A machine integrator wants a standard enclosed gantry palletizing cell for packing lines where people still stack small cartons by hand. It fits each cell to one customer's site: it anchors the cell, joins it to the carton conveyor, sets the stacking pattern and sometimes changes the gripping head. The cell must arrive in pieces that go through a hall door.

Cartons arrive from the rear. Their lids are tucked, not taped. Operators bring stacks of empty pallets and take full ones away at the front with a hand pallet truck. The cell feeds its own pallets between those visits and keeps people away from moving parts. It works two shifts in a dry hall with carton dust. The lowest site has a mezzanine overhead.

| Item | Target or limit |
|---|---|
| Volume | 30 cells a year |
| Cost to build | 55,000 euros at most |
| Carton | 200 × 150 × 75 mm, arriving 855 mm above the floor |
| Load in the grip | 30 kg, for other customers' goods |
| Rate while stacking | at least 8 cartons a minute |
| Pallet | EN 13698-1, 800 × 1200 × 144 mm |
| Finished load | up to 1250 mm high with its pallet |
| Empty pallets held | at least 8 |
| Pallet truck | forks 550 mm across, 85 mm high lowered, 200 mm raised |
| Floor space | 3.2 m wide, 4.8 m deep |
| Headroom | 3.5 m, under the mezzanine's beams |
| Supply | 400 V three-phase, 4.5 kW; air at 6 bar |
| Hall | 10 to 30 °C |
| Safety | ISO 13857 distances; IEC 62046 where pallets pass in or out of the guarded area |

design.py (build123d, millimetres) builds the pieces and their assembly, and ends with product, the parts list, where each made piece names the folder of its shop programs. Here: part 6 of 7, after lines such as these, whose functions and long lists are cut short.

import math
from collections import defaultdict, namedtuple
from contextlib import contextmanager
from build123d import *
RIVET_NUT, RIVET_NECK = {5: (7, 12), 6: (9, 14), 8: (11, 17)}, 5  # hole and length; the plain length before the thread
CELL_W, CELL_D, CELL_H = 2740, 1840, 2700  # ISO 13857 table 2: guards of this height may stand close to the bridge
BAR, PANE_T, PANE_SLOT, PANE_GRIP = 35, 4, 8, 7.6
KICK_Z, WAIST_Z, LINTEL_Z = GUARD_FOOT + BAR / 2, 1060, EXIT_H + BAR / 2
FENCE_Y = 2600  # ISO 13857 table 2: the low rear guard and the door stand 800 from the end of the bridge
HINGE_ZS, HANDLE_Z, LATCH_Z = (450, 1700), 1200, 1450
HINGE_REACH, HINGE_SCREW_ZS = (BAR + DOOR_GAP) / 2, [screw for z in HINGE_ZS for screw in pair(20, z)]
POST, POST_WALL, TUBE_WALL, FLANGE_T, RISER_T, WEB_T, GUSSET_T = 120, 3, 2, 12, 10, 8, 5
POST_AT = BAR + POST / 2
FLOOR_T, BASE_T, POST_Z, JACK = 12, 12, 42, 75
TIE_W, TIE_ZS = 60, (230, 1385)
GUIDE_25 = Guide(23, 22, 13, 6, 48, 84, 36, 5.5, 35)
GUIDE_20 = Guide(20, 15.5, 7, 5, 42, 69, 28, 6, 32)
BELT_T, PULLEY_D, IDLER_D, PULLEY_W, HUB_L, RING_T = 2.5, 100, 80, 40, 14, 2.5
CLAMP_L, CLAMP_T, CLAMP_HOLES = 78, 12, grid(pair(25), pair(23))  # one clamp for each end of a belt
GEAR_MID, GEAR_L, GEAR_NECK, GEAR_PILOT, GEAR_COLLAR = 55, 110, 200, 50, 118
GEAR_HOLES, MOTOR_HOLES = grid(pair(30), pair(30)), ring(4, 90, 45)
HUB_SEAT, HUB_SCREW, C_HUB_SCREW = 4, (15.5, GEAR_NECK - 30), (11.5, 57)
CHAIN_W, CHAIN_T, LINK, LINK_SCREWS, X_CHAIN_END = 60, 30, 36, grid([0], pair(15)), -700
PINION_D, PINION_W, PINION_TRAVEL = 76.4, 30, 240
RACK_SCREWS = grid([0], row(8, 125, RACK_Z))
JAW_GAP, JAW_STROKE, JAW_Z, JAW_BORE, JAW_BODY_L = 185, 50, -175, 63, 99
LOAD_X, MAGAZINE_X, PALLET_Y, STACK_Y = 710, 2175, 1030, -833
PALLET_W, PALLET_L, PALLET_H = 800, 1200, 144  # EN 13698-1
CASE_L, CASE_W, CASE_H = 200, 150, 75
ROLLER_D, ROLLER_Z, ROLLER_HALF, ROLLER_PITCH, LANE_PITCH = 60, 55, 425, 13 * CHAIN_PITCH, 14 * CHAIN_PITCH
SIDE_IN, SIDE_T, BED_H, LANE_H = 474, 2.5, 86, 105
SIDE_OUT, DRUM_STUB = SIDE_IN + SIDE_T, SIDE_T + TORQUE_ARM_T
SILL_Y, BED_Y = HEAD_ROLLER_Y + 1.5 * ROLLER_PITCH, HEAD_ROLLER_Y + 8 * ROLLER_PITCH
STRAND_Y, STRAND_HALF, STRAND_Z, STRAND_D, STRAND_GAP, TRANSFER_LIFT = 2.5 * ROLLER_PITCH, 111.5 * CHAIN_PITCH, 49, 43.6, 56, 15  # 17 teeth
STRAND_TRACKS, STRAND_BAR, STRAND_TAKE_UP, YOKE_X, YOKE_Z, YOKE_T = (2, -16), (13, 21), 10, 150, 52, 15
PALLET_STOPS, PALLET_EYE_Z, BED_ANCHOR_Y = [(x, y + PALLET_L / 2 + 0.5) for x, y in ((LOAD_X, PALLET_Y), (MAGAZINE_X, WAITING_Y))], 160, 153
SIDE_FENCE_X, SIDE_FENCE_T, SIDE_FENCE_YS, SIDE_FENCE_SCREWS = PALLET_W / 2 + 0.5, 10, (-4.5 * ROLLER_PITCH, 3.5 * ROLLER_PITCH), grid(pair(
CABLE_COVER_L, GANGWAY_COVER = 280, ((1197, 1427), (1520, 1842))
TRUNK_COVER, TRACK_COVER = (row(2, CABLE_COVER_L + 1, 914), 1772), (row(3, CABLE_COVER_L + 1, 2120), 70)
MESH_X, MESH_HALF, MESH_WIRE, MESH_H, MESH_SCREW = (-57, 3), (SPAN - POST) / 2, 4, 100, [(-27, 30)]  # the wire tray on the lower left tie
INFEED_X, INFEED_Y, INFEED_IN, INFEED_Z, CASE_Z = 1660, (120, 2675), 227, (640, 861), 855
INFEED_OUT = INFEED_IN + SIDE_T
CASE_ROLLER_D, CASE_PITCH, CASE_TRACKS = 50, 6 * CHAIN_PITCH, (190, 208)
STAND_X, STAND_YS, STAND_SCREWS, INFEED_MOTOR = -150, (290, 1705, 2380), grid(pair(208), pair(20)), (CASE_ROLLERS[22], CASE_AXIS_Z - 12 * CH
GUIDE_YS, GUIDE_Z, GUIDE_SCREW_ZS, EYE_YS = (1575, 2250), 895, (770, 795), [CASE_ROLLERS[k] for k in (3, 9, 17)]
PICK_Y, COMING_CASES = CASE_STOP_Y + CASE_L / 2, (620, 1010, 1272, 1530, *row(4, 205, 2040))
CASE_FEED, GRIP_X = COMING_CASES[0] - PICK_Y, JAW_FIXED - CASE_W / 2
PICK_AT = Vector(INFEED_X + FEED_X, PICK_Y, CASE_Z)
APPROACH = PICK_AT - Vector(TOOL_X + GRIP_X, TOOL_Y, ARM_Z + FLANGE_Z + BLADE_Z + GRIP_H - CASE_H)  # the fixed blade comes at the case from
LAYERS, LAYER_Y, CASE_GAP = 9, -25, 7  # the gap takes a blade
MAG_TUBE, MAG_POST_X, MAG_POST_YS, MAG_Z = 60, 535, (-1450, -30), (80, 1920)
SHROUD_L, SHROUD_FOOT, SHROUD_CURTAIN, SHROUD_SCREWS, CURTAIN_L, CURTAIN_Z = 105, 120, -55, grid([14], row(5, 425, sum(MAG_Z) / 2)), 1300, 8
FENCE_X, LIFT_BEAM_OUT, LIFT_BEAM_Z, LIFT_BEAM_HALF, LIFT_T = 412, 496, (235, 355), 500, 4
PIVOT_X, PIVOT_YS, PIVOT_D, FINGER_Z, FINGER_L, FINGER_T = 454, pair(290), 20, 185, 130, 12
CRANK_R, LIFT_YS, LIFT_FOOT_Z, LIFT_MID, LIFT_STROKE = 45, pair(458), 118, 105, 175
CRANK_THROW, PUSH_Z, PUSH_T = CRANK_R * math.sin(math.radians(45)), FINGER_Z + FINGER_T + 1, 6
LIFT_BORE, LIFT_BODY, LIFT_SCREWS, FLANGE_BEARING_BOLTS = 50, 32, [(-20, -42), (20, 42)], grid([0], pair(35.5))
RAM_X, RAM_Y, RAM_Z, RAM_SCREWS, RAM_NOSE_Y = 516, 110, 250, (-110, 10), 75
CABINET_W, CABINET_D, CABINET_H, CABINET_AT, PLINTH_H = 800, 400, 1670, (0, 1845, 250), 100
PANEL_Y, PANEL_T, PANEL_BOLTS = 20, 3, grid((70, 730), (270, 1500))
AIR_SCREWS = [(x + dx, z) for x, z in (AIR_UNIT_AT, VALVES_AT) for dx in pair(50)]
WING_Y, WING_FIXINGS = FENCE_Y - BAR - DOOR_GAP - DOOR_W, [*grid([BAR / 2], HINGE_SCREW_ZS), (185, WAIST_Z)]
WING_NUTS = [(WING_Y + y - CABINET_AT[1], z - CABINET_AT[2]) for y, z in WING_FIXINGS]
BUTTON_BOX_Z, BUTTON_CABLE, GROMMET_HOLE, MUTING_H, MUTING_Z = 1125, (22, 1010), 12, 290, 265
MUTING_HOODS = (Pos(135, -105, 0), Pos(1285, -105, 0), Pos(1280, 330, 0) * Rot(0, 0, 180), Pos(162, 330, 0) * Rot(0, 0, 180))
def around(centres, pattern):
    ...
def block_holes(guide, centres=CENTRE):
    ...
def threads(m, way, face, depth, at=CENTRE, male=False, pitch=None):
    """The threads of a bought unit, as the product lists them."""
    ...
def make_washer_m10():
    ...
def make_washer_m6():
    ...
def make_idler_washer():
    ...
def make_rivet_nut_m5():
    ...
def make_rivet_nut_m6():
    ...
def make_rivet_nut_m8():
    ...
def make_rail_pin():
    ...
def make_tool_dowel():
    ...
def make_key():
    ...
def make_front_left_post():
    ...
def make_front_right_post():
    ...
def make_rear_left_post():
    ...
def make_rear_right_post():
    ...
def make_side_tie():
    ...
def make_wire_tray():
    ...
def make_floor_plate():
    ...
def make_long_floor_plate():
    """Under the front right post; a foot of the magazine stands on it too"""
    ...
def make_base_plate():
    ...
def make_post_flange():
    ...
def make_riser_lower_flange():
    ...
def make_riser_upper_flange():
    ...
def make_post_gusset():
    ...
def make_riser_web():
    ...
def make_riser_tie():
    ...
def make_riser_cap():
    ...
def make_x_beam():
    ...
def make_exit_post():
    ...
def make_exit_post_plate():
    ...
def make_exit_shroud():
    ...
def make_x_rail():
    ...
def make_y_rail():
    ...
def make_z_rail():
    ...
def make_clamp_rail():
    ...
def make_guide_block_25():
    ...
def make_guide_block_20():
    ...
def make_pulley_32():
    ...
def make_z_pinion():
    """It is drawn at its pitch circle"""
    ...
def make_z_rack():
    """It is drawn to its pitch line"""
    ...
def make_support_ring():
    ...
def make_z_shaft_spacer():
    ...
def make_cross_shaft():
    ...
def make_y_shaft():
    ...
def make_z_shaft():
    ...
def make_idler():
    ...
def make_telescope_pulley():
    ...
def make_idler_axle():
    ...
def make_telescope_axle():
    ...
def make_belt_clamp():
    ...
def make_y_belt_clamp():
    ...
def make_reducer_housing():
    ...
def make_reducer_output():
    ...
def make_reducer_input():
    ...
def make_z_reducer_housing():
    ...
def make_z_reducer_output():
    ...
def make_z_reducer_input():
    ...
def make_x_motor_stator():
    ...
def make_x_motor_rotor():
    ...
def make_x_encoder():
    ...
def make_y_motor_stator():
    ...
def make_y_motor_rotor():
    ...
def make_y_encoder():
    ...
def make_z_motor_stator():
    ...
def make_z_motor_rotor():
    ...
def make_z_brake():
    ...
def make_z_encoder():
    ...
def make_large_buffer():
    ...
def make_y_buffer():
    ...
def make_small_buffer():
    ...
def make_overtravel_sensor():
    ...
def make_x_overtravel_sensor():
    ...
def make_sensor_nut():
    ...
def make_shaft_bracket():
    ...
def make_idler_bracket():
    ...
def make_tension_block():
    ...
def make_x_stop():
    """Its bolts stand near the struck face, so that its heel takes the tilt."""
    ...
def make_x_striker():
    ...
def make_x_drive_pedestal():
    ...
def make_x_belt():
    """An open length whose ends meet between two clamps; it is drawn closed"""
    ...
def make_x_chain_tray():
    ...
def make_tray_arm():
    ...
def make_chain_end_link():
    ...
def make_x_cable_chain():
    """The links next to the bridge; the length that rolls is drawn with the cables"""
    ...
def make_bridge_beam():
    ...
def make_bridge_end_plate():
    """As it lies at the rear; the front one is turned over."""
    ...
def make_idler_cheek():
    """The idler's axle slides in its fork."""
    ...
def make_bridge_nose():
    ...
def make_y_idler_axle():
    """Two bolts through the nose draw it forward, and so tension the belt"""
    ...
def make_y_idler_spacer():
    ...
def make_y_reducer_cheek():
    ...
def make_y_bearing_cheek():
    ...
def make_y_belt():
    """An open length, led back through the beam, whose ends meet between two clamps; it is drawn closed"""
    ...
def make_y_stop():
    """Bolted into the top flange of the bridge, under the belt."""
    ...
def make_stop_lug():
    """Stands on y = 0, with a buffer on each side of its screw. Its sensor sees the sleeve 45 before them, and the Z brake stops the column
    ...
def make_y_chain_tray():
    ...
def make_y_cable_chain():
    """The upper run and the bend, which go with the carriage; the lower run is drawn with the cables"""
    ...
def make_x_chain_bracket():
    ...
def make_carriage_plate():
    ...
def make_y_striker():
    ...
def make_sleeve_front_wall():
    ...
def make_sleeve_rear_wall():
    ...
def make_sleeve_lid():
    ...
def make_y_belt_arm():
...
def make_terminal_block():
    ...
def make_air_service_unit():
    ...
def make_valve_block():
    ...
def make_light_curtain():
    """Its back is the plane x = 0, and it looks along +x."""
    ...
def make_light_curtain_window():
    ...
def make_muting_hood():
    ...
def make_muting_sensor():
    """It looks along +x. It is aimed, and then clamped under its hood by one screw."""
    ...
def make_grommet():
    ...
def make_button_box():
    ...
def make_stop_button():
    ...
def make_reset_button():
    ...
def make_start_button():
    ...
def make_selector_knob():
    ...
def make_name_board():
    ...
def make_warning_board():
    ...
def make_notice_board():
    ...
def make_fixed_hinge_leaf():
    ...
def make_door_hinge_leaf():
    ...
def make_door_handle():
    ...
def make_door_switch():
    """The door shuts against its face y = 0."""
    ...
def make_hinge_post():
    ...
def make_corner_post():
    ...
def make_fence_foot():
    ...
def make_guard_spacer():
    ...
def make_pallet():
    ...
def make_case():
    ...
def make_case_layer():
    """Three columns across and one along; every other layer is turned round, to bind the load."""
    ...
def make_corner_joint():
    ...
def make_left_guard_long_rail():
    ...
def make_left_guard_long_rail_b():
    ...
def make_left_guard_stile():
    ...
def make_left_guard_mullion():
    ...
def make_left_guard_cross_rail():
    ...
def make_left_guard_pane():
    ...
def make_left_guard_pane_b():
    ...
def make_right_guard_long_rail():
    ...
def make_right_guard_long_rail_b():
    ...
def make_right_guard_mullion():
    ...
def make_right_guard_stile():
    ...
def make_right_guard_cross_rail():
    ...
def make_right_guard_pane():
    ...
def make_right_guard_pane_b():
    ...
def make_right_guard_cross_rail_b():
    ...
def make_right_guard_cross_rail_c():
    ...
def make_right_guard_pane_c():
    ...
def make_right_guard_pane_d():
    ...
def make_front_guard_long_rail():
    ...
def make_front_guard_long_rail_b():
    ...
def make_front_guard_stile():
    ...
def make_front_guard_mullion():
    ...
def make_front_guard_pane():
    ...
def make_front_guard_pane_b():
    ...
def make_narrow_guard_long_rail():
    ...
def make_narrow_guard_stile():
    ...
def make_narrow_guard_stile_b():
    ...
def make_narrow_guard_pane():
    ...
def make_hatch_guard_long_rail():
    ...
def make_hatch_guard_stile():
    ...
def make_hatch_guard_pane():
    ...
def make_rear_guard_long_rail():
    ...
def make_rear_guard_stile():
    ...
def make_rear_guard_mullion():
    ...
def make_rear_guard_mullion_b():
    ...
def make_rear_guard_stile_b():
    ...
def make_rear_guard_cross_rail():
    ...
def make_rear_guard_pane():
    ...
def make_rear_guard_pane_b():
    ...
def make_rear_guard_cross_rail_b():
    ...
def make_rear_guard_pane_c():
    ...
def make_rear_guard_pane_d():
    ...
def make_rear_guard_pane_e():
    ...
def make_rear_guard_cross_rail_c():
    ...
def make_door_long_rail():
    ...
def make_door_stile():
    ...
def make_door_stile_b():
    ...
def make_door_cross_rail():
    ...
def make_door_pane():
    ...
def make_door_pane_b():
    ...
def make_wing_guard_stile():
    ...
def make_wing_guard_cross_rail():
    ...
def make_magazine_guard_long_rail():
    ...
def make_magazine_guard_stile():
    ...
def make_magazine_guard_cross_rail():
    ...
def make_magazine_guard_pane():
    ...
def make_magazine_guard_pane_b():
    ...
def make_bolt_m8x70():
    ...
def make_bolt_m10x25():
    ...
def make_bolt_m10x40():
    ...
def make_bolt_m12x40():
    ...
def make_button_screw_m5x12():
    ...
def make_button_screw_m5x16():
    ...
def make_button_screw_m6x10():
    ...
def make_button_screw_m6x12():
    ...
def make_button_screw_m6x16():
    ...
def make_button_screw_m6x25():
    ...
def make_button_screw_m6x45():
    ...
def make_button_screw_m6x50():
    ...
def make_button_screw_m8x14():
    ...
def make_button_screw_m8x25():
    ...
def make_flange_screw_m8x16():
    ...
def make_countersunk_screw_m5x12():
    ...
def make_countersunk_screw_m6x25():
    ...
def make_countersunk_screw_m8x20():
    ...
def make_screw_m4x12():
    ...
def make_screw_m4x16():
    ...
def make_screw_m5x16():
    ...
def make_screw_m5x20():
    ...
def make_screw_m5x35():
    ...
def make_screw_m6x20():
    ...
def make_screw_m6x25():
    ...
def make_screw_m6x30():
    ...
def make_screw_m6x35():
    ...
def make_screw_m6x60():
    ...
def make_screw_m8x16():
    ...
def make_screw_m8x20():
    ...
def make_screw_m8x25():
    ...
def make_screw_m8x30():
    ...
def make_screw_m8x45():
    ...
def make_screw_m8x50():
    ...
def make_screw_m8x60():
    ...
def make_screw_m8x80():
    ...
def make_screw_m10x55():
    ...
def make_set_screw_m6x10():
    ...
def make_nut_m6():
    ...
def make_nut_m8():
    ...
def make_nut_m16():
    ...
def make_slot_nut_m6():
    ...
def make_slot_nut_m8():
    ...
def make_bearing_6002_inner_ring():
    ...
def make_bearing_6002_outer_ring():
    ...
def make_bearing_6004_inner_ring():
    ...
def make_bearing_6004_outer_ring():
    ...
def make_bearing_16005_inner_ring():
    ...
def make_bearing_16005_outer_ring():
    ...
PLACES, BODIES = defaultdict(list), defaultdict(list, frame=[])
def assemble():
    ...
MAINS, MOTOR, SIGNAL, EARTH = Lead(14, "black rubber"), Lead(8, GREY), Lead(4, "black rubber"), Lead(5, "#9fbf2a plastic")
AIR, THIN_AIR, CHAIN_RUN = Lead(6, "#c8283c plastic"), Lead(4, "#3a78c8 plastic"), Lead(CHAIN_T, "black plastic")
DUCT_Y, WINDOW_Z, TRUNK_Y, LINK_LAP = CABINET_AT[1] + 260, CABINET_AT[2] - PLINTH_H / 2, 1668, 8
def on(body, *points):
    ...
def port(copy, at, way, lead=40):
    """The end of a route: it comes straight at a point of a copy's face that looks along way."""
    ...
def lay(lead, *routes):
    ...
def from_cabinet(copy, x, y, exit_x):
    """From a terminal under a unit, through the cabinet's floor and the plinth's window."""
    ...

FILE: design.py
def wire_floor():
    lanes, post_lanes, tray_lanes = iter(range(99)), iter(range(99)), iter(range(99))
    side_lanes = {1: iter(range(99)), -1: iter(range(99))}

    def trunk(source, x):
        """Down to the floor, and under the trunk cover across the way in from the door, to x."""
        k, last = next(lanes), source[-1][1]
        y, z = TRUNK_COVER[1] - 36 + 9 * (k % 9), 5 + 9 * (k // 9)
        return source + on("frame", (last.X, y, 120), (last.X, y, z), (x, y, z))

    def behind(source, x):
        """On past the infeed's second stand."""
        return trunk(source, GANGWAY_COVER[0][1] - 70) + on("frame", (GANGWAY_COVER[0][1] - 20, TRUNK_COVER[1] + 35, 4), (x, TRUNK_COVER[1] + 35, 4))

    def up_the_stand(source):
        """Up the post of that stand, behind the way of the pallets, to just under the infeed."""
        x, y = INFEED_X + STAND_X - 45, STAND_YS[1] - 18 + 9 * next(post_lanes)
        foot = on("frame", (GANGWAY_COVER[0][1] - 20, y + 55, 13), (x, y + 55, 13), (x, y, 70))
        return trunk(source, GANGWAY_COVER[0][1] - 70) + foot + on("frame", (x, y, 540), (x, y - 90, 600))

    def gangway(source, x, y):
        """Forward, under the decks between the beds."""
        return trunk(source, x) + on("frame", (x, GANGWAY_COVER[1][0] + 100, 4), (x, y, 4))

    def tray(source, y):
        """Forward in the wire tray on the left, and out through its side."""
        x, z = BAR + 16 + 7 * next(tray_lanes), TIE_ZS[0] + POST / 2 + 12
        return source + on("frame", (source[-1][1].X, 1730, source[-1][1].Z), (230, 1730, 260), (170, 1672, z + 20), (x, 1672, z + 20), (x, 1600, z), (x, y + 40, z), (x, y, z + 12), (POST_AT + MESH_X[1] + 12, y, z + 12))

    def to_magazine(source, x, side):
        """To the outside of a lane; for the right one under the track cover and the corner post's base plate."""
        k = next(side_lanes[side])
        wall, y, z = MAGAZINE_X + side * (SIDE_OUT + 4 + 5 * (k % 2)), TRACK_COVER[1] - 15 + 6 * k, FLOOR_T + 3 + 4 * (k // 2)
        return gangway(source, x, y) + on("frame", (wall - 200, y, 4), (wall - 140, y, z), (wall, y, z), (wall, -90, z))

    def to_lift(source, x, side, height):
        """On along the lane, and up in front of the rear lift cylinder."""
        route = to_magazine(source, x, side)
        last, out = route[-1][1], MAGAZINE_X + side * (LIFT_BEAM_OUT - 1)
        return route + on("frame", (last.X, STACK_Y + 400, last.Z), (out, STACK_Y + 350, last.Z), (out, STACK_Y + 350, LIFT_FOOT_Z + height))

    def inverter(n):
        return from_cabinet(f"Conveyor inverter-{n}", 0, 90, 280 + 12 * n)

    def terminal(k):
        return from_cabinet("Terminal block-1", 7 * k - 70, 12, 440 + 7 * k)

    def valve(x, k, side=1):
        return port("Valve block-1", (x + 4 * side, -10 - 10 * k, -55), "-Z", 300)[::-1]

    def under(route, z=5):
        return on("frame", (route[0][1].X, route[0][1].Y, z)) + route

    def eye(n):
        return port(f"Photo eye-{n}", (0, 0, 30), "+Z", 20)

    def drum(name, half, lead):
        return port(name, (-half - DRUM_STUB, 0, 0), "-X", lead)

    boxes = [port(f"Gearmotor-{n}", (62, -170, 100), "-Y", 130) for n in (1, 2)]
    lay(MOTOR, inverter(1), on("frame", (292, 1720, WINDOW_Z), (170, 1600, 200)), boxes[0])
    lay(MOTOR, up_the_stand(inverter(2)), on("frame", (1465, 1560, 634), (1875, 1560, 634), (1875, 1090, 634), (1952, 1090, 634)), boxes[1])
    lay(MOTOR, up_the_stand(inverter(3)), under(drum("Feed drum stator-1", INFEED_IN, 30), 620))
    lay(MOTOR, gangway(inverter(4), 1420, 1420), port("Transfer drum stator-1", (STRAND_Y + STRAND_BAR[1], 0, 0), "+X", 60))
    lay(MOTOR, gangway(inverter(5), 1412, 450), on("frame", (1500, 420, 13), (1500, 350, 13)), drum("Pallet drum stator-1", SIDE_IN, 40))
    lay(MOTOR, gangway(inverter(6), 1366, 160), on("frame", (1640, 60, 30)), drum("Pallet drum stator-2", SIDE_IN, 20))
    curtains = [port(f"Light curtain-{n}", (15, 0, -CURTAIN_L / 2), "-Z") for n in (1, 2)]
    mutings = [port(f"Muting sensor-{n + 1}", (0, 0, MUTING_Z - 25), "-Z") for n in range(len(MUTING_HOODS))]
    lay(SIGNAL, tray(terminal(0), 205), on("frame", (205, 205, 280), (205, 205, 60), (205, 67, 60)), curtains[0])
    lay(SIGNAL, tray(terminal(1), 211), on("frame", (211, 211, 280), (211, 211, 4), (211, -30, 4)), under(mutings[0], 8))
    post_x = POST_AT + BUTTON_CABLE[0]
    lay(SIGNAL, tray(terminal(2), 190), on("frame", (post_x + 15, 175, 420), (post_x, 175, BUTTON_CABLE[1])), port("Button box-3", (BUTTON_CABLE[0], -35, -62), "-Z", BUTTON_BOX_Z - 62 - BUTTON_CABLE[1]))
    lay(SIGNAL, tray(terminal(17), 198), on("frame", (130, 198, 200)), mutings[3])
    for n, y in enumerate(SIDE_FENCE_YS):
        lay(SIGNAL, tray(terminal(18 + n), BED_Y - y), on("frame", (180, BED_Y - y, 305)), eye(n + 1))
    lay(SIGNAL, gangway(terminal(3), 1344, 150), on("frame", (1218, 150, 4)), under(curtains[1], 30))
    lay(SIGNAL, gangway(terminal(4), 1360, -20), under(mutings[1], 8))
    lay(SIGNAL, gangway(terminal(5), 1354, 250), under(mutings[2], 12))
    for k, side in enumerate((1, -1)):
        route, out = to_magazine(terminal(6 + k), 1366 + 5 * k, side), MAGAZINE_X + side * (SIDE_OUT + 18)
        post = Vector(MAGAZINE_X + side * MAG_POST_X - 12, MAG_POST_YS[0] - MAG_TUBE / 2 - 6, 0)
        top = port(f"Light curtain-{3 + k}", (15, 0, CURTAIN_L / 2), "+Z", 110)
        lay(SIGNAL, route, on("frame", route[-1][1] - (0, 1220, 0), (out, -1380, 36), (out, -1505, 36), post + (0, 0, 110), post + (0, 0, top[0][1].Z + 30)), top)
    for k, y in enumerate(EYE_YS):
        x = INFEED_X - INFEED_OUT - 4
        lay(SIGNAL, up_the_stand(terminal(8 + k)), on("frame", (x, 1580, 620), (x, 1550, 660 + 6 * k), (x, y, 660 + 6 * k)), under(eye(k + 5), 800))
    lay(SIGNAL, terminal(14), on("frame", (540, 1740, PALLET_EYE_Z + 20), (LOAD_X, 1740, PALLET_EYE_Z)), eye(3))
    lay(SIGNAL, behind(terminal(15), MAGAZINE_X), on("frame", (MAGAZINE_X, 1700, 10)), eye(4))
    lay(SIGNAL, terminal(11), on("frame", (600, 1835, 180), (804, 1835, 180), (804, WING_Y - 50, 180), (840, WING_Y - 10, KICK_Z), (840, FENCE_Y - 58, KICK_Z)), port("Door switch-1", (5, -23, LATCH_Z - 45), "-Z"))
    box = port("Button box-2", (-25, -12, -62), "-Z")
    lay(SIGNAL, behind(terminal(20), box[0][1].X), under(box, 4))
    lay(SIGNAL, terminal(12), on("frame", (580, CELL_D - 15, 300)), port("Valve block-1", (40, -18, -35), "+X"))
    studs = [port(f"Earth stud-{n + 1}", (0, 0, 12), "+Z", 18) for n in range(len(PLACES["Earth stud"]))]
    lay(EARTH, terminal(13), on("frame", (500, 1790, 100)), studs[0])
    lay(EARTH, terminal(13), on("frame", (500, 1780, 100), (203, 1650, 22)), studs[1])
    lay(EARTH, behind(terminal(13), 1510), studs[2])
    lay(EARTH, behind(terminal(13), 2520), on("frame", (2520, 1625, 4), (2682, 1625, 4)), studs[3])
    lay(EARTH, behind(terminal(13), 2500), on("frame", (2500, 1790, 100)), studs[4])
    lay(EARTH, gangway(terminal(13), 1348, 130), on("frame", (1640, 130, 4)), studs[5])
    lay(SIGNAL, terminal(12), on("frame", (600, CELL_D - 30, 300), (630, CELL_D - 30, 660)), port("Air service unit-1", (-22, -36, 60), "-X", 15))
    lay(AIR, on("frame", (770, 2600, 4), (810, 2300, 4), (810, 1870, 4), (810, 1825, 90)), under(port("Air service unit-1", (35, -36, 0), "+X"), 190))
    lay(AIR, port("Air service unit-1", (-35, -36, 0), "-X")[::-1], port("Valve block-1", (40, -18, 35), "+X"))
    for k in (0, 1):  # a tube to each end of each cylinder
        first, second = [port(f"Transfer cylinder-{n}", (20 * k - 10, -45, 10 + 20 * k), "-Y", 30 + 10 * k) for n in (1, 2)]
        lay(AIR, gangway(valve(-10, k), 1282 + 20 * k, 1120), port("Transfer cylinder-1", (20 * k - 10, 45, 10 + 20 * k), "+Y"))
        lay(AIR, first[::-1], on("frame", *[(x, first[0][1].Y, 12) for x in (1350, 1535)]), second)
        for n, (side, hand) in enumerate(((1, "right"), (-1, "left"))):
            front, rear = [f"Lift cylinder-{2 * n + m}" for m in (1, 2)][::side]
            lay(AIR, to_lift(valve(10, k, side), 1376 + 12 * n + 6 * k, side, 20 + 14 * k), port(rear, (LIFT_BODY, -12 * side, 20 + 14 * k), "+X", 13))
            lay(AIR, port(rear, (LIFT_BODY, 12 * side, 27 + 14 * k), "+X", 13)[::-1], port(front, (LIFT_BODY, 0, 27 + 14 * k), "+X", 13))
            route, x = to_magazine(valve(30, k, side), 1400 + 12 * n + 6 * k, side), MAGAZINE_X + side * (LIFT_BEAM_OUT + 9)
            foot = Vector(MAGAZINE_X + side * LIFT_BEAM_OUT, -105 - 7 * k, 32)  # up by the rear post, and from there in a free span to the beam
            beam = on(f"{hand} lift", (x, STACK_Y + 500, 320 + 7 * k), (x, STACK_Y + 250, 335 + 7 * k))
            lay(AIR, route, on("frame", foot, (foot.X, foot.Y, 400)), beam, port(f"Finger cylinder-{n + 1}", (0, RAM_SCREWS[k], 20), "+Z", 30))
    for side, rear in ((1, "Lift cylinder-2"), (-1, "Lift cylinder-3")):
        lay(SIGNAL, to_lift(terminal(16), 1372 + 2 * side, side, 48), port(rear, (LIFT_BODY, -20 * side, 48), "+X", 13))


# ---------------------------------------------------------------- the product

REDUCER_THREADS = threads(8, "+Y", 0, 16, GEAR_HOLES) + threads(6, "+Z", GEAR_NECK, 14, around([(0, -GEAR_MID)], MOTOR_HOLES))
HUB_THREADS = threads(5, "+Y", -GEAR_MID - 0.75, 14, [HUB_SCREW])
LINK_THREADS = threads(6, "-Z", -CHAIN_T / 2, 8, LINK_SCREWS)
CABINET_THREADS = threads(8, "+Y", PANEL_Y, 16, PANEL_BOLTS) + threads(6, "-Y", 0, 12, AIR_SCREWS) + threads(6, "+X", CABINET_W, 12, WING_NUTS)


def copies(name, piece):
    return [place * piece for place in PLACES[name]]


def one_cycle():
    """The head picks a case and sets it on the load, while the infeed brings more and the destacker lifts the stack."""

    def both(name, value):
        return {f"{side} {name}": value for side in ("left", "right")}

    def head(at):
        return {"X": at.X, "Y": at.Y, "Z": at.Z / 2}

    deck, pitch = ROLLER_Z + ROLLER_D / 2 + PALLET_H, CASE_W + CASE_GAP
    rear_row = Vector(LOAD_X - pitch / 2, PALLET_Y + LAYER_Y + 3 * pitch, deck + LAYERS * CASE_H)  # a layer is laid from the rear, so the paddle opens into free room
    set_down = APPROACH + rear_row - PICK_AT + (GRIP_X, -GRIP_X, 0)
    free_lift = deck + PALLET_H - 22 - FINGER_Z - FINGER_T  # until the fingers meet the second pallet
    turn = math.degrees(2 * CASE_FEED / CASE_ROLLER_D)
    feed = {"infeed": turn, "feed drum 1": turn, **{f"case {k + 1}": CASE_FEED for k in range(len(COMING_CASES))}}
    return [
        {"move": {**head(APPROACH), "picked case": APPROACH.length, **both("lift", LIFT_MID)}, "seconds": 1.1},
        {"move": {"paddle": JAW_GAP - CASE_W, **both("fingers", math.floor(2 * CRANK_THROW))}, "seconds": 0.6},
        {"move": {"Z": 0, **both("lift", free_lift)}, "seconds": 0.7},
        {"move": {**head(set_down), "Z": 0, "C": 90, **feed, "stack": LIFT_STROKE - free_lift, **both("lift", LIFT_STROKE)}, "seconds": 1.8},
        {"move": head(set_down), "seconds": 0.7},
        {"move": {"paddle": 0}, "seconds": 0.3},
        {"move": {**head(set_down - APPROACH.rotate(Axis.Z, 90) / 3), "picked case": 2 * APPROACH.length / 3}, "seconds": 0.7},
    ]


if __name__ == "__main__":
    assemble()
    assembly = Compound(children=[
        *copies("Washer M10", make_washer_m10()),  # Washer M10
        *copies("Washer M6", make_washer_m6()),  # Washer M6
        *copies("Idler washer", make_idler_washer()),  # Idler washer
        *copies("Rivet nut M5", make_rivet_nut_m5()),  # Rivet nut M5
        *copies("Rivet nut M6", make_rivet_nut_m6()),  # Rivet nut M6
        *copies("Rivet nut M8", make_rivet_nut_m8()),  # Rivet nut M8
        *copies("Rail pin", make_rail_pin()),  # Rail pin
        *copies("Tool dowel", make_tool_dowel()),  # Tool dowel
        *copies("Key", make_key()),  # Key
        *copies("Front left post", make_front_left_post()),  # Front left post
        *copies("Front right post", make_front_right_post()),  # Front right post
        *copies("Rear left post", make_rear_left_post()),  # Rear left post
        *copies("Rear right post", make_rear_right_post()),  # Rear right post
        *copies("Side tie", make_side_tie()),  # Side tie
        *copies("Wire tray", make_wire_tray()),  # Wire tray
        *copies("Floor plate", make_floor_plate()),  # Floor plate
        *copies("Long floor plate", make_long_floor_plate()),  # Long floor plate
        *copies("Base plate", make_base_plate()),  # Base plate
        *copies("Post flange", make_post_flange()),  # Post flange
        *copies("Riser lower flange", make_riser_lower_flange()),  # Riser lower flange
        *copies("Riser upper flange", make_riser_upper_flange()),  # Riser upper flange
        *copies("Post gusset", make_post_gusset()),  # Post gusset
        *copies("Riser web", make_riser_web()),  # Riser web
        *copies("Riser tie", make_riser_tie()),  # Riser tie
        *copies("Riser cap", make_riser_cap()),  # Riser cap
        *copies("X beam", make_x_beam()),  # X beam
        *copies("Exit post", make_exit_post()),  # Exit post
        *copies("Exit post plate", make_exit_post_plate()),  # Exit post plate
        *copies("Exit shroud", make_exit_shroud()),  # Exit shroud
        *copies("X rail", make_x_rail()),  # X rail
        *copies("Y rail", make_y_rail()),  # Y rail
        *copies("Z rail", make_z_rail()),  # Z rail
        *copies("Clamp rail", make_clamp_rail()),  # Clamp rail
        *copies("Guide block 25", make_guide_block_25()),  # Guide block 25
        *copies("Guide block 20", make_guide_block_20()),  # Guide block 20
        *copies("Pulley 32", make_pulley_32()),  # Pulley 32
        *copies("Z pinion", make_z_pinion()),  # Z pinion
        *copies("Z rack", make_z_rack()),  # Z rack
        *copies("Support ring", make_support_ring()),  # Support ring
        *copies("Z shaft spacer", make_z_shaft_spacer()),  # Z shaft spacer
        *copies("Cross shaft", make_cross_shaft()),  # Cross shaft
        *copies("Y shaft", make_y_shaft()),  # Y shaft
        *copies("Z shaft", make_z_shaft()),  # Z shaft
        *copies("Idler", make_idler()),  # Idler
        *copies("Telescope pulley", make_telescope_pulley()),  # Telescope pulley
        *copies("Idler axle", make_idler_axle()),  # Idler axle

        *copies("Telescope axle", make_telescope_axle()),  # Telescope axle
        *copies("Belt clamp", make_belt_clamp()),  # Belt clamp
        *copies("Y belt clamp", make_y_belt_clamp()),  # Y belt clamp
        *copies("Reducer housing", make_reducer_housing()),  # Reducer housing
        *copies("Reducer output", make_reducer_output()),  # Reducer output
        *copies("Reducer input", make_reducer_input()),  # Reducer input
        *copies("Z reducer housing", make_z_reducer_housing()),  # Z reducer housing
        *copies("Z reducer output", make_z_reducer_output()),  # Z reducer output
        *copies("Z reducer input", make_z_reducer_input()),  # Z reducer input
        *copies("X motor stator", make_x_motor_stator()),  # X motor stator
        *copies("X motor rotor", make_x_motor_rotor()),  # X motor rotor
        *copies("X encoder", make_x_encoder()),  # X encoder
        *copies("Y motor stator", make_y_motor_stator()),  # Y motor stator
        *copies("Y motor rotor", make_y_motor_rotor()),  # Y motor rotor
        *copies("Y encoder", make_y_encoder()),  # Y encoder
        *copies("Z motor stator", make_z_motor_stator()),  # Z motor stator
        *copies("Z motor rotor", make_z_motor_rotor()),  # Z motor rotor
        *copies("Z brake", make_z_brake()),  # Z brake
        *copies("Z encoder", make_z_encoder()),  # Z encoder
        *copies("Large buffer", make_large_buffer()),  # Large buffer
        *copies("Y buffer", make_y_buffer()),  # Y buffer
        *copies("Small buffer", make_small_buffer()),  # Small buffer
        *copies("Overtravel sensor", make_overtravel_sensor()),  # Overtravel sensor
        *copies("X overtravel sensor", make_x_overtravel_sensor()),  # X overtravel sensor
        *copies("Sensor nut", make_sensor_nut()),  # Sensor nut
        *copies("Shaft bracket", make_shaft_bracket()),  # Shaft bracket
        *copies("Idler bracket", make_idler_bracket()),  # Idler bracket
        *copies("Tension block", make_tension_block()),  # Tension block
        *copies("X stop", make_x_stop()),  # X stop
        *copies("X striker", make_x_striker()),  # X striker
        *copies("X drive pedestal", make_x_drive_pedestal()),  # X drive pedestal
        *copies("X belt", make_x_belt()),  # X belt
        *copies("X chain tray", make_x_chain_tray()),  # X chain tray
        *copies("Tray arm", make_tray_arm()),  # Tray arm
        *copies("Chain end link", make_chain_end_link()),  # Chain end link
        *copies("X cable chain", make_x_cable_chain()),  # X cable chain
        *copies("Bridge beam", make_bridge_beam()),  # Bridge beam
        *copies("Bridge end plate", make_bridge_end_plate()),  # Bridge end plate
        *copies("Idler cheek", make_idler_cheek()),  # Idler cheek
        *copies("Bridge nose", make_bridge_nose()),  # Bridge nose
        *copies("Y idler axle", make_y_idler_axle()),  # Y idler axle
        *copies("Y idler spacer", make_y_idler_spacer()),  # Y idler spacer
        *copies("Y reducer cheek", make_y_reducer_cheek()),  # Y reducer cheek
        *copies("Y bearing cheek", make_y_bearing_cheek()),  # Y bearing cheek
        *copies("Y belt", make_y_belt()),  # Y belt
        *copies("Y stop", make_y_stop()),  # Y stop
        *copies("Stop lug", make_stop_lug()),  # Stop lug
        *copies("Y chain tray", make_y_chain_tray()),  # Y chain tray
        *copies("Y cable chain", make_y_cable_chain()),  # Y cable chain
        *copies("X chain bracket", make_x_chain_bracket()),  # X chain bracket
        *copies("Carriage plate", make_carriage_plate()),  # Carriage plate
        *copies("Y striker", make_y_striker()),  # Y striker
        *copies("Sleeve front wall", make_sleeve_front_wall()),  # Sleeve front wall
        *copies("Sleeve rear wall", make_sleeve_rear_wall()),  # Sleeve rear wall
        *copies("Sleeve lid", make_sleeve_lid()),  # Sleeve lid
        *copies("Y belt arm", make_y_belt_arm()),  # Y belt arm
        *copies("Y chain arm", make_y_chain_arm()),  # Y chain arm
        *copies("Grip packer", make_grip_packer()),  # Grip packer
        *copies("Belt grip", make_belt_grip()),  # Belt grip
        *copies("Spine", make_spine()),  # Spine
        *copies("Column cover", make_column_cover()),  # Column cover
        *copies("Telescope belt", make_telescope_belt()),  # Telescope belt
        *copies("Eccentric axle", make_eccentric_axle()),  # Eccentric axle
        *copies("Telescope spacer", make_telescope_spacer()),  # Telescope spacer
        *copies("Chain mast", make_chain_mast()),  # Chain mast
        *copies("Chain wheel", make_chain_wheel()),  # Chain wheel
        *copies("Chain wheel axle", make_chain_wheel_axle()),  # Chain wheel axle
        *copies("Z cable chain", make_z_cable_chain()),  # Z cable chain
        *copies("Second stage", make_second_stage()),  # Second stage
        *copies("Grip angle", make_grip_angle()),  # Grip angle
        *copies("Wrist housing", make_wrist_housing()),  # Wrist housing
        *copies("Wrist spindle", make_wrist_spindle()),  # Wrist spindle
        *copies("Wrist bearing inner ring", make_wrist_bearing_inner_ring()),  # Wrist bearing inner ring
        *copies("Wrist bearing outer ring", make_wrist_bearing_outer_ring()),  # Wrist bearing outer ring
        *copies("Spindle locknut", make_spindle_locknut()),  # Spindle locknut
        *copies("C reducer housing", make_c_reducer_housing()),  # C reducer housing
        *copies("C reducer output", make_c_reducer_output()),  # C reducer output
        *copies("C reducer input", make_c_reducer_input()),  # C reducer input
        *copies("C motor stator", make_c_motor_stator()),  # C motor stator
        *copies("C motor rotor", make_c_motor_rotor()),  # C motor rotor
        *copies("C encoder", make_c_encoder()),  # C encoder
        *copies("Head plate", make_head_plate()),  # Head plate
        *copies("Head hood", make_head_hood()),  # Head hood
        *copies("Fixed paddle", make_fixed_paddle()),  # Fixed paddle
        *copies("Cylinder wall", make_cylinder_wall()),  # Cylinder wall
        *copies("Head tie", make_head_tie()),  # Head tie
        *copies("Clamp cylinder", make_clamp_cylinder()),  # Clamp cylinder
        *copies("Clamp piston", make_clamp_piston()),  # Clamp piston
        *copies("Paddle block", make_paddle_block()),  # Paddle block
        *copies("Paddle", make_paddle()),  # Paddle
        *copies("Paddle blade", make_paddle_blade()),  # Paddle blade
        *copies("Paddle facing", make_paddle_facing()),  # Paddle facing
        *copies("Torque arm", make_torque_arm()),  # Torque arm
        *copies("Pallet roller", make_pallet_roller()),  # Pallet roller
        *copies("Pallet roller spindle", make_pallet_roller_spindle()),  # Pallet roller spindle
        *copies("Pallet drum", make_pallet_drum()),  # Pallet drum
        *copies("Pallet drum stator", make_pallet_drum_stator()),  # Pallet drum stator
        *copies("Lane roller", make_lane_roller()),  # Lane roller
        *copies("Lane roller spindle", make_lane_roller_spindle()),  # Lane roller spindle
        *copies("Bed side", make_bed_side()),  # Bed side
        *copies("Bed drive side", make_bed_drive_side()),  # Bed drive side
        *copies("Bed middle side", make_bed_middle_side()),  # Bed middle side
        *copies("Bed end side", make_bed_end_side()),  # Bed end side
        *copies("Sill side", make_sill_side()),  # Sill side
        *copies("Lane side", make_lane_side()),  # Lane side
        *copies("Lane deck", make_lane_deck()),  # Lane deck
        *copies("Lane end stop", make_lane_end_stop()),  # Lane end stop
        *copies("Lane end cap", make_lane_end_cap()),  # Lane end cap
        *copies("End stop sole", make_end_stop_sole()),  # End stop sole
        *copies("Tread bar", make_tread_bar()),  # Tread bar
        *copies("Gearmotor", make_gearmotor()),  # Gearmotor
        *copies("Gearmotor shaft", make_gearmotor_shaft()),  # Gearmotor shaft
        *copies("Gearmotor plate", make_gearmotor_plate()),  # Gearmotor plate
        *copies("Load bed chain", make_load_bed_chain()),  # Load bed chain
        *copies("Lane chain", make_lane_chain()),  # Lane chain
        *copies("Bed motor chain", make_bed_motor_chain()),  # Bed motor chain
        *copies("Infeed chain", make_infeed_chain()),  # Infeed chain
        *copies("Infeed motor chain", make_infeed_motor_chain()),  # Infeed motor chain
        *copies("Transfer chain", make_transfer_chain()),  # Transfer chain
        *copies("Transfer idler", make_transfer_idler()),  # Transfer idler
        *copies("Transfer idler hub", make_transfer_idler_hub()),  # Transfer idler hub
        *copies("Strand bar", make_strand_bar()),  # Strand bar
        *copies("Chain guide", make_chain_guide()),  # Chain guide
        *copies("Transfer yoke", make_transfer_yoke()),  # Transfer yoke
        *copies("Transfer drum", make_transfer_drum()),  # Transfer drum
        *copies("Transfer drum stator", make_transfer_drum_stator()),  # Transfer drum stator
        *copies("Transfer cylinder", make_transfer_cylinder()),  # Transfer cylinder
        *copies("Transfer piston", make_transfer_piston()),  # Transfer piston
        *copies("Transfer deck", make_transfer_deck()),  # Transfer deck
        *copies("Side fence", make_side_fence()),  # Side fence
        *copies("Side fence bracket", make_side_fence_bracket()),  # Side fence bracket
        *copies("Pallet stop", make_pallet_stop()),  # Pallet stop
        *copies("Bed anchor plate", make_bed_anchor_plate()),  # Bed anchor plate
        *copies("Floor deck", make_floor_deck()),  # Floor deck
        *copies("Cable cover", make_cable_cover()),  # Cable cover
        *copies("Gangway cover", make_gangway_cover()),  # Gangway cover
        *copies("Case roller", make_case_roller()),  # Case roller
        *copies("Case roller spindle", make_case_roller_spindle()),  # Case roller spindle
        *copies("Feed drum", make_feed_drum()),  # Feed drum
        *copies("Feed drum stator", make_feed_drum_stator()),  # Feed drum stator
        *copies("Tail roller", make_tail_roller()),  # Tail roller
        *copies("Tail roller spindle", make_tail_roller_spindle()),  # Tail roller spindle
        *copies("Take-up block", make_take_up_block()),  # Take-up block
        *copies("Feed belt", make_feed_belt()),  # Feed belt
        *copies("Infeed right side", make_infeed_right_side()),  # Infeed right side
        *copies("Infeed left side", make_infeed_left_side()),  # Infeed left side
        *copies("Infeed end cover", make_infeed_end_cover()),  # Infeed end cover
        *copies("Case stop", make_case_stop()),  # Case stop
        *copies("Case pocket plate", make_case_pocket_plate()),  # Case pocket plate
        *copies("Infeed bulkhead", make_infeed_bulkhead()),  # Infeed bulkhead
        *copies("Slider bed", make_slider_bed()),  # Slider bed
        *copies("Nip guard", make_nip_guard()),  # Nip guard
        *copies("Infeed tunnel", make_infeed_tunnel()),  # Infeed tunnel
        *copies("Stand post", make_stand_post()),  # Stand post
        *copies("Stand arm", make_stand_arm()),  # Stand arm
        *copies("Stand foot", make_stand_foot()),  # Stand foot
        *copies("Case guide", make_case_guide()),  # Case guide
        *copies("Guide rod", make_guide_rod()),  # Guide rod
        *copies("Guide post", make_guide_post()),  # Guide post
        *copies("Star knob", make_star_knob()),  # Star knob
        *copies("Sensor bracket", make_sensor_bracket()),  # Sensor bracket
        *copies("Photo eye", make_photo_eye()),  # Photo eye
        *copies("Magazine front post", make_magazine_front_post()),  # Magazine front post
        *copies("Magazine rear post", make_magazine_rear_post()),  # Magazine rear post
        *copies("Magazine top rail", make_magazine_top_rail()),  # Magazine top rail
        *copies("Magazine waist rail", make_magazine_waist_rail()),  # Magazine waist rail
        *copies("Magazine sill", make_magazine_sill()),  # Magazine sill
        *copies("Magazine header", make_magazine_header()),  # Magazine header
        *copies("Magazine cross tube", make_magazine_cross_tube()),  # Magazine cross tube
        *copies("Stack back bar", make_stack_back_bar()),  # Stack back bar
        *copies("Stack back sheet", make_stack_back_sheet()),  # Stack back sheet
        *copies("Magazine post cap", make_magazine_post_cap()),  # Magazine post cap
        *copies("Magazine foot plate", make_magazine_foot_plate()),  # Magazine foot plate
        *copies("Levelling foot", make_levelling_foot()),  # Levelling foot
        *copies("Right curtain shroud", make_right_curtain_shroud()),  # Right curtain shroud
        *copies("Shroud cap", make_shroud_cap()),  # Shroud cap
        *copies("Left curtain shroud", make_left_curtain_shroud()),  # Left curtain shroud
        *copies("Stack fence", make_stack_fence()),  # Stack fence
        *copies("Lift beam", make_lift_beam()),  # Lift beam
        *copies("Lift end plate", make_lift_end_plate()),  # Lift end plate
        *copies("Guide upright", make_guide_upright()),  # Guide upright
        *copies("Lift rail", make_lift_rail()),  # Lift rail
        *copies("Rail shim", make_rail_shim()),  # Rail shim
        *copies("Bush plate", make_bush_plate()),  # Bush plate
        *copies("Pivot bush", make_pivot_bush()),  # Pivot bush
        *copies("Lift foot", make_lift_foot()),  # Lift foot
        *copies("Lift cylinder", make_lift_cylinder()),  # Lift cylinder
        *copies("Lift piston", make_lift_piston()),  # Lift piston
        *copies("Flange bearing", make_flange_bearing()),  # Flange bearing
        *copies("Flange bearing ring", make_flange_bearing_ring()),  # Flange bearing ring
        *copies("Finger shaft", make_finger_shaft()),  # Finger shaft
        *copies("Shaft end washer", make_shaft_end_washer()),  # Shaft end washer
        *copies("Finger", make_finger()),  # Finger
        *copies("Crank pin", make_crank_pin()),  # Crank pin
        *copies("Push bar", make_push_bar()),  # Push bar
        *copies("Finger cylinder", make_finger_cylinder()),  # Finger cylinder
        *copies("Finger piston", make_finger_piston()),  # Finger piston
        *copies("Cabinet", make_cabinet()),  # Cabinet
        *copies("Cabinet door", make_cabinet_door()),  # Cabinet door
        *copies("Touch panel", make_touch_panel()),  # Touch panel
        *copies("Hinge pin", make_hinge_pin()),  # Hinge pin
        *copies("Cabinet plinth", make_cabinet_plinth()),  # Cabinet plinth
        *copies("Vent grille", make_vent_grille()),  # Vent grille
        *copies("Main switch", make_main_switch()),  # Main switch
        *copies("Mains gland", make_mains_gland()),  # Mains gland
        *copies("Entry frame", make_entry_frame()),  # Entry frame
        *copies("Earth stud", make_earth_stud()),  # Earth stud
        *copies("Ring nut", make_ring_nut()),  # Ring nut
        *copies("Beacon stem", make_beacon_stem()),  # Beacon stem
        *copies("Green beacon lens", make_green_beacon_lens()),  # Green beacon lens
        *copies("Red beacon lens", make_red_beacon_lens()),  # Red beacon lens
        *copies("Mounting plate", make_mounting_plate()),  # Mounting plate
        *copies("Servo drive", make_servo_drive()),  # Servo drive
        *copies("Conveyor inverter", make_conveyor_inverter()),  # Conveyor inverter
        *copies("PLC", make_plc()),  # PLC
        *copies("Safety controller", make_safety_controller()),  # Safety controller
        *copies("Power supply", make_power_supply()),  # Power supply
        *copies("Breaker block", make_breaker_block()),  # Breaker block
        *copies("Contactor", make_contactor()),  # Contactor
        *copies("Braking resistor", make_braking_resistor()),  # Braking resistor
        *copies("Terminal block", make_terminal_block()),  # Terminal block
        *copies("Air service unit", make_air_service_unit()),  # Air service unit
        *copies("Valve block", make_valve_block()),  # Valve block
        *copies("Light curtain", make_light_curtain()),  # Light curtain
        *copies("Light curtain window", make_light_curtain_window()),  # Light curtain window
        *copies("Muting hood", make_muting_hood()),  # Muting hood
        *copies("Muting sensor", make_muting_sensor()),  # Muting sensor
        *copies("Grommet", make_grommet()),  # Grommet
        *copies("Button box", make_button_box()),  # Button box
        *copies("Stop button", make_stop_button()),  # Stop button
        *copies("Reset button", make_reset_button()),  # Reset button
        *copies("Start button", make_start_button()),  # Start button
        *copies("Selector knob", make_selector_knob()),  # Selector knob
        *copies("Name board", make_name_board()),  # Name board
        *copies("Warning board", make_warning_board()),  # Warning board
        *copies("Notice board", make_notice_board()),  # Notice board
        *copies("Fixed hinge leaf", make_fixed_hinge_leaf()),  # Fixed hinge leaf
        *copies("Door hinge leaf", make_door_hinge_leaf()),  # Door hinge leaf
        *copies("Door handle", make_door_handle()),  # Door handle
        *copies("Door switch", make_door_switch()),  # Door switch
        *copies("Hinge post", make_hinge_post()),  # Hinge post
        *copies("Corner post", make_corner_post()),  # Corner post
        *copies("Fence foot", make_fence_foot()),  # Fence foot
        *copies("Guard spacer", make_guard_spacer()),  # Guard spacer
        *copies("Pallet", make_pallet()),  # Pallet
        *copies("Case", make_case()),  # Case
        *copies("Case layer", make_case_layer()),  # Case layer
        *copies("Corner joint", make_corner_joint()),  # Corner joint
        *copies("Left guard long rail", make_left_guard_long_rail()),  # Left guard long rail
        *copies("Left guard long rail B", make_left_guard_long_rail_b()),  # Left guard long rail B
        *copies("Left guard stile", make_left_guard_stile()),  # Left guard stile
        *copies("Left guard mullion", make_left_guard_mullion()),  # Left guard mullion
        *copies("Left guard cross rail", make_left_guard_cross_rail()),  # Left guard cross rail
        *copies("Left guard pane", make_left_guard_pane()),  # Left guard pane
        *copies("Left guard pane B", make_left_guard_pane_b()),  # Left guard pane B
        *copies("Right guard long rail", make_right_guard_long_rail()),  # Right guard long rail
        *copies("Right guard long rail B", make_right_guard_long_rail_b()),  # Right guard long rail B
        *copies("Right guard mullion", make_right_guard_mullion()),  # Right guard mullion
        *copies("Right guard stile", make_right_guard_stile()),  # Right guard stile
        *copies("Right guard cross rail", make_right_guard_cross_rail()),  # Right guard cross rail
        *copies("Right guard pane", make_right_guard_pane()),  # Right guard pane
        *copies("Right guard pane B", make_right_guard_pane_b()),  # Right guard pane B
        *copies("Right guard cross rail B", make_right_guard_cross_rail_b()),  # Right guard cross rail B
        *copies("Right guard cross rail C", make_right_guard_cross_rail_c()),  # Right guard cross rail C
        *copies("Right guard pane C", make_right_guard_pane_c()),  # Right guard pane C
        *copies("Right guard pane D", make_right_guard_pane_d()),  # Right guard pane D
        *copies("Front guard long rail", make_front_guard_long_rail()),  # Front guard long rail
        *copies("Front guard long rail B", make_front_guard_long_rail_b()),  # Front guard long rail B
        *copies("Front guard stile", make_front_guard_stile()),  # Front guard stile
        *copies("Front guard mullion", make_front_guard_mullion()),  # Front guard mullion
        *copies("Front guard pane", make_front_guard_pane()),  # Front guard pane
        *copies("Front guard pane B", make_front_guard_pane_b()),  # Front guard pane B
        *copies("Narrow guard long rail", make_narrow_guard_long_rail()),  # Narrow guard long rail
        *copies("Narrow guard stile", make_narrow_guard_stile()),  # Narrow guard stile
        *copies("Narrow guard stile B", make_narrow_guard_stile_b()),  # Narrow guard stile B
        *copies("Narrow guard pane", make_narrow_guard_pane()),  # Narrow guard pane
        *copies("Hatch guard long rail", make_hatch_guard_long_rail()),  # Hatch guard long rail
        *copies("Hatch guard stile", make_hatch_guard_stile()),  # Hatch guard stile
        *copies("Hatch guard pane", make_hatch_guard_pane()),  # Hatch guard pane
        *copies("Rear guard long rail", make_rear_guard_long_rail()),  # Rear guard long rail
        *copies("Rear guard stile", make_rear_guard_stile()),  # Rear guard stile
        *copies("Rear guard mullion", make_rear_guard_mullion()),  # Rear guard mullion
        *copies("Rear guard mullion B", make_rear_guard_mullion_b()),  # Rear guard mullion B
        *copies("Rear guard stile B", make_rear_guard_stile_b()),  # Rear guard stile B
        *copies("Rear guard cross rail", make_rear_guard_cross_rail()),  # Rear guard cross rail
        *copies("Rear guard pane", make_rear_guard_pane()),  # Rear guard pane
        *copies("Rear guard pane B", make_rear_guard_pane_b()),  # Rear guard pane B
        *copies("Rear guard cross rail B", make_rear_guard_cross_rail_b()),  # Rear guard cross rail B
        *copies("Rear guard pane C", make_rear_guard_pane_c()),  # Rear guard pane C
        *copies("Rear guard pane D", make_rear_guard_pane_d()),  # Rear guard pane D
        *copies("Rear guard pane E", make_rear_guard_pane_e()),  # Rear guard pane E
        *copies("Rear guard cross rail C", make_rear_guard_cross_rail_c()),  # Rear guard cross rail C
        *copies("Door long rail", make_door_long_rail()),  # Door long rail
        *copies("Door stile", make_door_stile()),  # Door stile
        *copies("Door stile B", make_door_stile_b()),  # Door stile B
        *copies("Door cross rail", make_door_cross_rail()),  # Door cross rail
        *copies("Door pane", make_door_pane()),  # Door pane
        *copies("Door pane B", make_door_pane_b()),  # Door pane B
        *copies("Wing guard stile", make_wing_guard_stile()),  # Wing guard stile
        *copies("Wing guard cross rail", make_wing_guard_cross_rail()),  # Wing guard cross rail
        *copies("Magazine guard long rail", make_magazine_guard_long_rail()),  # Magazine guard long rail
        *copies("Magazine guard stile", make_magazine_guard_stile()),  # Magazine guard stile
        *copies("Magazine guard cross rail", make_magazine_guard_cross_rail()),  # Magazine guard cross rail
        *copies("Magazine guard pane", make_magazine_guard_pane()),  # Magazine guard pane
        *copies("Magazine guard pane B", make_magazine_guard_pane_b()),  # Magazine guard pane B
        *copies("Bolt M8x70", make_bolt_m8x70()),  # Bolt M8x70
        *copies("Bolt M10x25", make_bolt_m10x25()),  # Bolt M10x25
        *copies("Bolt M10x40", make_bolt_m10x40()),  # Bolt M10x40
        *copies("Bolt M12x40", make_bolt_m12x40()),  # Bolt M12x40
        *copies("Button screw M5x12", make_button_screw_m5x12()),  # Button screw M5x12
        *copies("Button screw M5x16", make_button_screw_m5x16()),  # Button screw M5x16
        *copies("Button screw M6x10", make_button_screw_m6x10()),  # Button screw M6x10
        *copies("Button screw M6x12", make_button_screw_m6x12()),  # Button screw M6x12
        *copies("Button screw M6x16", make_button_screw_m6x16()),  # Button screw M6x16
        *copies("Button screw M6x25", make_button_screw_m6x25()),  # Button screw M6x25
        *copies("Button screw M6x45", make_button_screw_m6x45()),  # Button screw M6x45
        *copies("Button screw M6x50", make_button_screw_m6x50()),  # Button screw M6x50
        *copies("Button screw M8x14", make_button_screw_m8x14()),  # Button screw M8x14
        *copies("Button screw M8x25", make_button_screw_m8x25()),  # Button screw M8x25
        *copies("Flange screw M8x16", make_flange_screw_m8x16()),  # Flange screw M8x16
        *copies("Countersunk screw M5x12", make_countersunk_screw_m5x12()),  # Countersunk screw M5x12
        *copies("Countersunk screw M6x25", make_countersunk_screw_m6x25()),  # Countersunk screw M6x25
        *copies("Countersunk screw M8x20", make_countersunk_screw_m8x20()),  # Countersunk screw M8x20
        *copies("Screw M4x12", make_screw_m4x12()),  # Screw M4x12
        *copies("Screw M4x16", make_screw_m4x16()),  # Screw M4x16
        *copies("Screw M5x16", make_screw_m5x16()),  # Screw M5x16
        *copies("Screw M5x20", make_screw_m5x20()),  # Screw M5x20
        *copies("Screw M5x35", make_screw_m5x35()),  # Screw M5x35
        *copies("Screw M6x20", make_screw_m6x20()),  # Screw M6x20
        *copies("Screw M6x25", make_screw_m6x25()),  # Screw M6x25
        *copies("Screw M6x30", make_screw_m6x30()),  # Screw M6x30
        *copies("Screw M6x35", make_screw_m6x35()),  # Screw M6x35
        *copies("Screw M6x60", make_screw_m6x60()),  # Screw M6x60
        *copies("Screw M8x16", make_screw_m8x16()),  # Screw M8x16
        *copies("Screw M8x20", make_screw_m8x20()),  # Screw M8x20
        *copies("Screw M8x25", make_screw_m8x25()),  # Screw M8x25
        *copies("Screw M8x30", make_screw_m8x30()),  # Screw M8x30
        *copies("Screw M8x45", make_screw_m8x45()),  # Screw M8x45
        *copies("Screw M8x50", make_screw_m8x50()),  # Screw M8x50
        *copies("Screw M8x60", make_screw_m8x60()),  # Screw M8x60
        *copies("Screw M8x80", make_screw_m8x80()),  # Screw M8x80
        *copies("Screw M10x55", make_screw_m10x55()),  # Screw M10x55
        *copies("Set screw M6x10", make_set_screw_m6x10()),  # Set screw M6x10
        *copies("Nut M6", make_nut_m6()),  # Nut M6
        *copies("Nut M8", make_nut_m8()),  # Nut M8
        *copies("Nut M16", make_nut_m16()),  # Nut M16
        *copies("Slot nut M6", make_slot_nut_m6()),  # Slot nut M6
        *copies("Slot nut M8", make_slot_nut_m8()),  # Slot nut M8
        *copies("Bearing 6002 inner ring", make_bearing_6002_inner_ring()),  # Bearing 6002 inner ring
        *copies("Bearing 6002 outer ring", make_bearing_6002_outer_ring()),  # Bearing 6002 outer ring
        *copies("Bearing 6004 inner ring", make_bearing_6004_inner_ring()),  # Bearing 6004 inner ring
        *copies("Bearing 6004 outer ring", make_bearing_6004_outer_ring()),  # Bearing 6004 outer ring
        *copies("Bearing 16005 inner ring", make_bearing_16005_inner_ring()),  # Bearing 16005 inner ring
        *copies("Bearing 16005 outer ring", make_bearing_16005_outer_ring()),  # Bearing 16005 outer ring
    ])

    product = {
        "name": "Enclosed gantry palletizing cell",
        "yearly": 30,
        "pieces": {
            "Washer M10": {"bought": "ISO7089 M10"},
            "Washer M6": {"bought": "ISO7089 M6"},
            "Idler washer": {"bought": "washer 10.5 x 25 x 2.5", "material": "steel", "finish": "zinc steel", "grams": 8},
            "Rivet nut M5": {"bought": "knurled blind rivet nut M5, thin head", "material": "steel", "finish": "zinc steel", "grams": 2, "threads": threads(5, "+Z", -RIVET_NECK, RIVET_NUT[5][1] - RIVET_NECK)},
            "Rivet nut M6": {"bought": "knurled blind rivet nut M6, thin head", "material": "steel", "finish": "zinc steel", "grams": 4, "threads": threads(6, "+Z", -RIVET_NECK, RIVET_NUT[6][1] - RIVET_NECK)},
            "Rivet nut M8": {"bought": "knurled blind rivet nut M8, thin head", "material": "steel", "finish": "zinc steel", "grams": 6, "threads": threads(8, "+Z", -RIVET_NECK, RIVET_NUT[8][1] - RIVET_NECK)},
            "Rail pin": {"bought": "joining pin 7.8 x 70 for guard profile", "material": "steel", "finish": "zinc steel", "grams": 26},
            "Tool dowel": {"bought": "ISO2338 6x20"},
            "Key": {"bought": "parallel key DIN 6885 A 8x7x36", "material": "steel", "finish": "steel", "grams": 15},
            "Front left post": {"folder": "front_left_post", "material": "mild steel S235", "finish": "#aab0ba paint"},
            "Front right post": {"folder": "front_right_post", "material": "mild steel S235", "finish": "#aab0ba paint"},
            "Rear left post": {"folder": "rear_left_post", "material": "mild steel S235", "finish": "#aab0ba paint"},
            "Rear right post": {"folder": "rear_right_post", "material": "mild steel S235", "finish": "#aab0ba paint"},
            "Side tie": {"folder": "side_tie", "material": "mild steel S235", "finish": "#aab0ba paint"},
            "Wire tray": {"bought": "wire mesh cable tray 60 x 100, 1530 long, with end plates", "material": "steel", "finish": "zinc steel", "grams": 1300},
            "Floor plate": {"folder": "floor_plate", "material": "mild steel S235", "finish": "#55544f paint"},
            "Long floor plate": {"folder": "long_floor_plate", "material": "mild steel S235", "finish": "#55544f paint"},
            "Base plate": {"folder": "base_plate", "material": "mild steel S235", "finish": "#aab0ba paint"},
            "Post flange": {"folder": "post_flange", "material": "mild steel S235", "finish": "#aab0ba paint"},
            "Riser lower flange": {"folder": "riser_lower_flange", "material": "mild steel S235", "finish": "#aab0ba paint"},
            "Riser upper flange": {"folder": "riser_upper_flange", "material": "mild steel S235", "finish": "#aab0ba paint"},
            "Post gusset": {"folder": "post_gusset", "material": "mild steel S235", "finish": "#aab0ba paint"},
            "Riser web": {"folder": "riser_web", "material": "mild steel S235", "finish": "#aab0ba paint"},
            "Riser tie": {"folder": "riser_tie", "material": "mild steel S235", "finish": "#aab0ba paint"},
            "Riser cap": {"folder": "riser_cap", "material": "mild steel S235", "finish": "#aab0ba paint"},
            "X beam": {"folder": "x_beam", "material": "aluminium 6063-T6", "finish": "aluminium"},
            "Exit post": {"folder": "exit_post", "material": "mild steel S235", "finish": "#aab0ba paint"},
            "Exit post plate": {"folder": "exit_post_plate", "material": "mild steel S235", "finish": "#aab0ba paint"},
            "Exit shroud": {"folder": "exit_shroud", "material": "steel DC01", "finish": "#aab0ba paint"},
            "X rail": {"bought": "profile rail HGR25, 2400 long", "material": "steel", "finish": "steel", "grams": 7700},
            "Y rail": {"bought": "profile rail EGR20, 1470 long", "material": "steel", "finish": "steel", "grams": 3060},
            "Z rail": {"bought": "profile rail EGR20, 980 long", "material": "steel", "finish": "steel", "grams": 2040},
            "Clamp rail": {"bought": "profile rail EGR20, 200 long", "material": "steel", "finish": "steel", "grams": 415},
            "Guide block 25": {"bought": "linear ball guide block HGH25CA with wipers", "material": "steel", "finish": "steel", "grams": 510, "threads": threads(6, "+Z", GUIDE_25.height, 9, block_holes(GUIDE_25))},
            "Guide block 20": {"bought": "linear ball guide block EGH20CA with wipers", "material": "steel", "finish": "steel", "grams": 240, "threads": threads(5, "+Z", GUIDE_20.height, 9, block_holes(GUIDE_20))},
            "Pulley 32": {"bought": "timing pulley AT10, 32 teeth, bore 25 with keyway", "material": "aluminium", "finish": "aluminium", "grams": 800, "threads": threads(6, "+X", 22.5, 10, [((PULLEY_W + HUB_L) / 2, 0)])},
            "Z pinion": {"bought": "rack and pinion set, module 2 helical, hardened: rack 24 x 24 x 1000, pinion 36 teeth with keyed bore 25", "material": "steel", "finish": "steel", "grams": 1080, "threads": threads(6, "+X", 22.5, 10, [((PINION_W + HUB_L) / 2, 0)])},
            "Z rack": {"bought": "rack and pinion set, module 2 helical, hardened: rack 24 x 24 x 1000, pinion 36 teeth with keyed bore 25", "material": "steel", "finish": "steel", "grams": 4100, "threads": threads(8, "-X", 0, 13, RACK_SCREWS)},
            "Support ring": {"bought": "support ring 25 x 32 x 2.5", "material": "steel", "finish": "steel", "grams": 6},
            "Z shaft spacer": {"folder": "z_shaft_spacer", "material": "aluminium 6061-T6", "finish": "aluminium"},
            "Cross shaft": {"folder": "cross_shaft", "material": "hardened shaft steel", "finish": "steel"},
            "Y shaft": {"folder": "y_shaft", "material": "hardened shaft steel", "finish": "steel"},
            "Z shaft": {"folder": "z_shaft", "material": "hardened shaft steel", "finish": "steel"},
            "Idler": {"folder": "idler", "material": "aluminium 6061-T6", "finish": "aluminium"},
            "Telescope pulley": {"folder": "telescope_pulley", "material": "aluminium 6061-T6", "finish": "aluminium"},
            "Idler axle": {"folder": "idler_axle", "material": "steel C45", "finish": "steel"},
            "Telescope axle": {"folder": "telescope_axle", "material": "steel C45", "finish": "steel"},
            "Belt clamp": {"bought": "toothed clamp plate for AT10 belt", "material": "aluminium", "finish": "aluminium", "grams": 125},

            "Y belt clamp": {"bought": "toothed clamp plate for 25 AT10 belt, tapped M6", "material": "aluminium", "finish": "aluminium", "grams": 130, "threads": threads(6, "-Z", 0, CLAMP_T, CLAMP_HOLES)},
            "Reducer housing": {"bought": "right-angle gearbox 10:1, hollow shaft 25, with lip seals", "material": "aluminium", "finish": "aluminium", "grams": 3600, "threads": REDUCER_THREADS},
            "Reducer output": {"bought": "right-angle gearbox 10:1, hollow shaft 25, with lip seals", "material": "steel", "finish": "steel", "grams": 1300, "threads": threads(6, "+X", 22.5, 10, [(-GEAR_COLLAR, 0)])},
            "Reducer input": {"bought": "right-angle gearbox 10:1, hollow shaft 25, with lip seals", "material": "steel", "finish": "steel", "grams": 700, "threads": HUB_THREADS},
            "Z reducer housing": {"bought": "right-angle gearbox 20:1, hollow shaft 25, with lip seals", "material": "aluminium", "finish": "aluminium", "grams": 3800, "threads": REDUCER_THREADS},
            "Z reducer output": {"bought": "right-angle gearbox 20:1, hollow shaft 25, with lip seals", "material": "steel", "finish": "steel", "grams": 1300, "threads": threads(6, "+X", 22.5, 10, [(-GEAR_COLLAR, 0)])},
            "Z reducer input": {"bought": "right-angle gearbox 20:1, hollow shaft 25, with lip seals", "material": "steel", "finish": "steel", "grams": 800, "threads": HUB_THREADS},
            "X motor stator": {"bought": "servo motor 400 V 1 kW 3.2 Nm IP65 with absolute encoder", "material": "steel", "finish": "black paint", "grams": 2900},
            "X motor rotor": {"bought": "servo motor 400 V 1 kW 3.2 Nm IP65 with absolute encoder", "material": "steel", "finish": "steel", "grams": 1100},
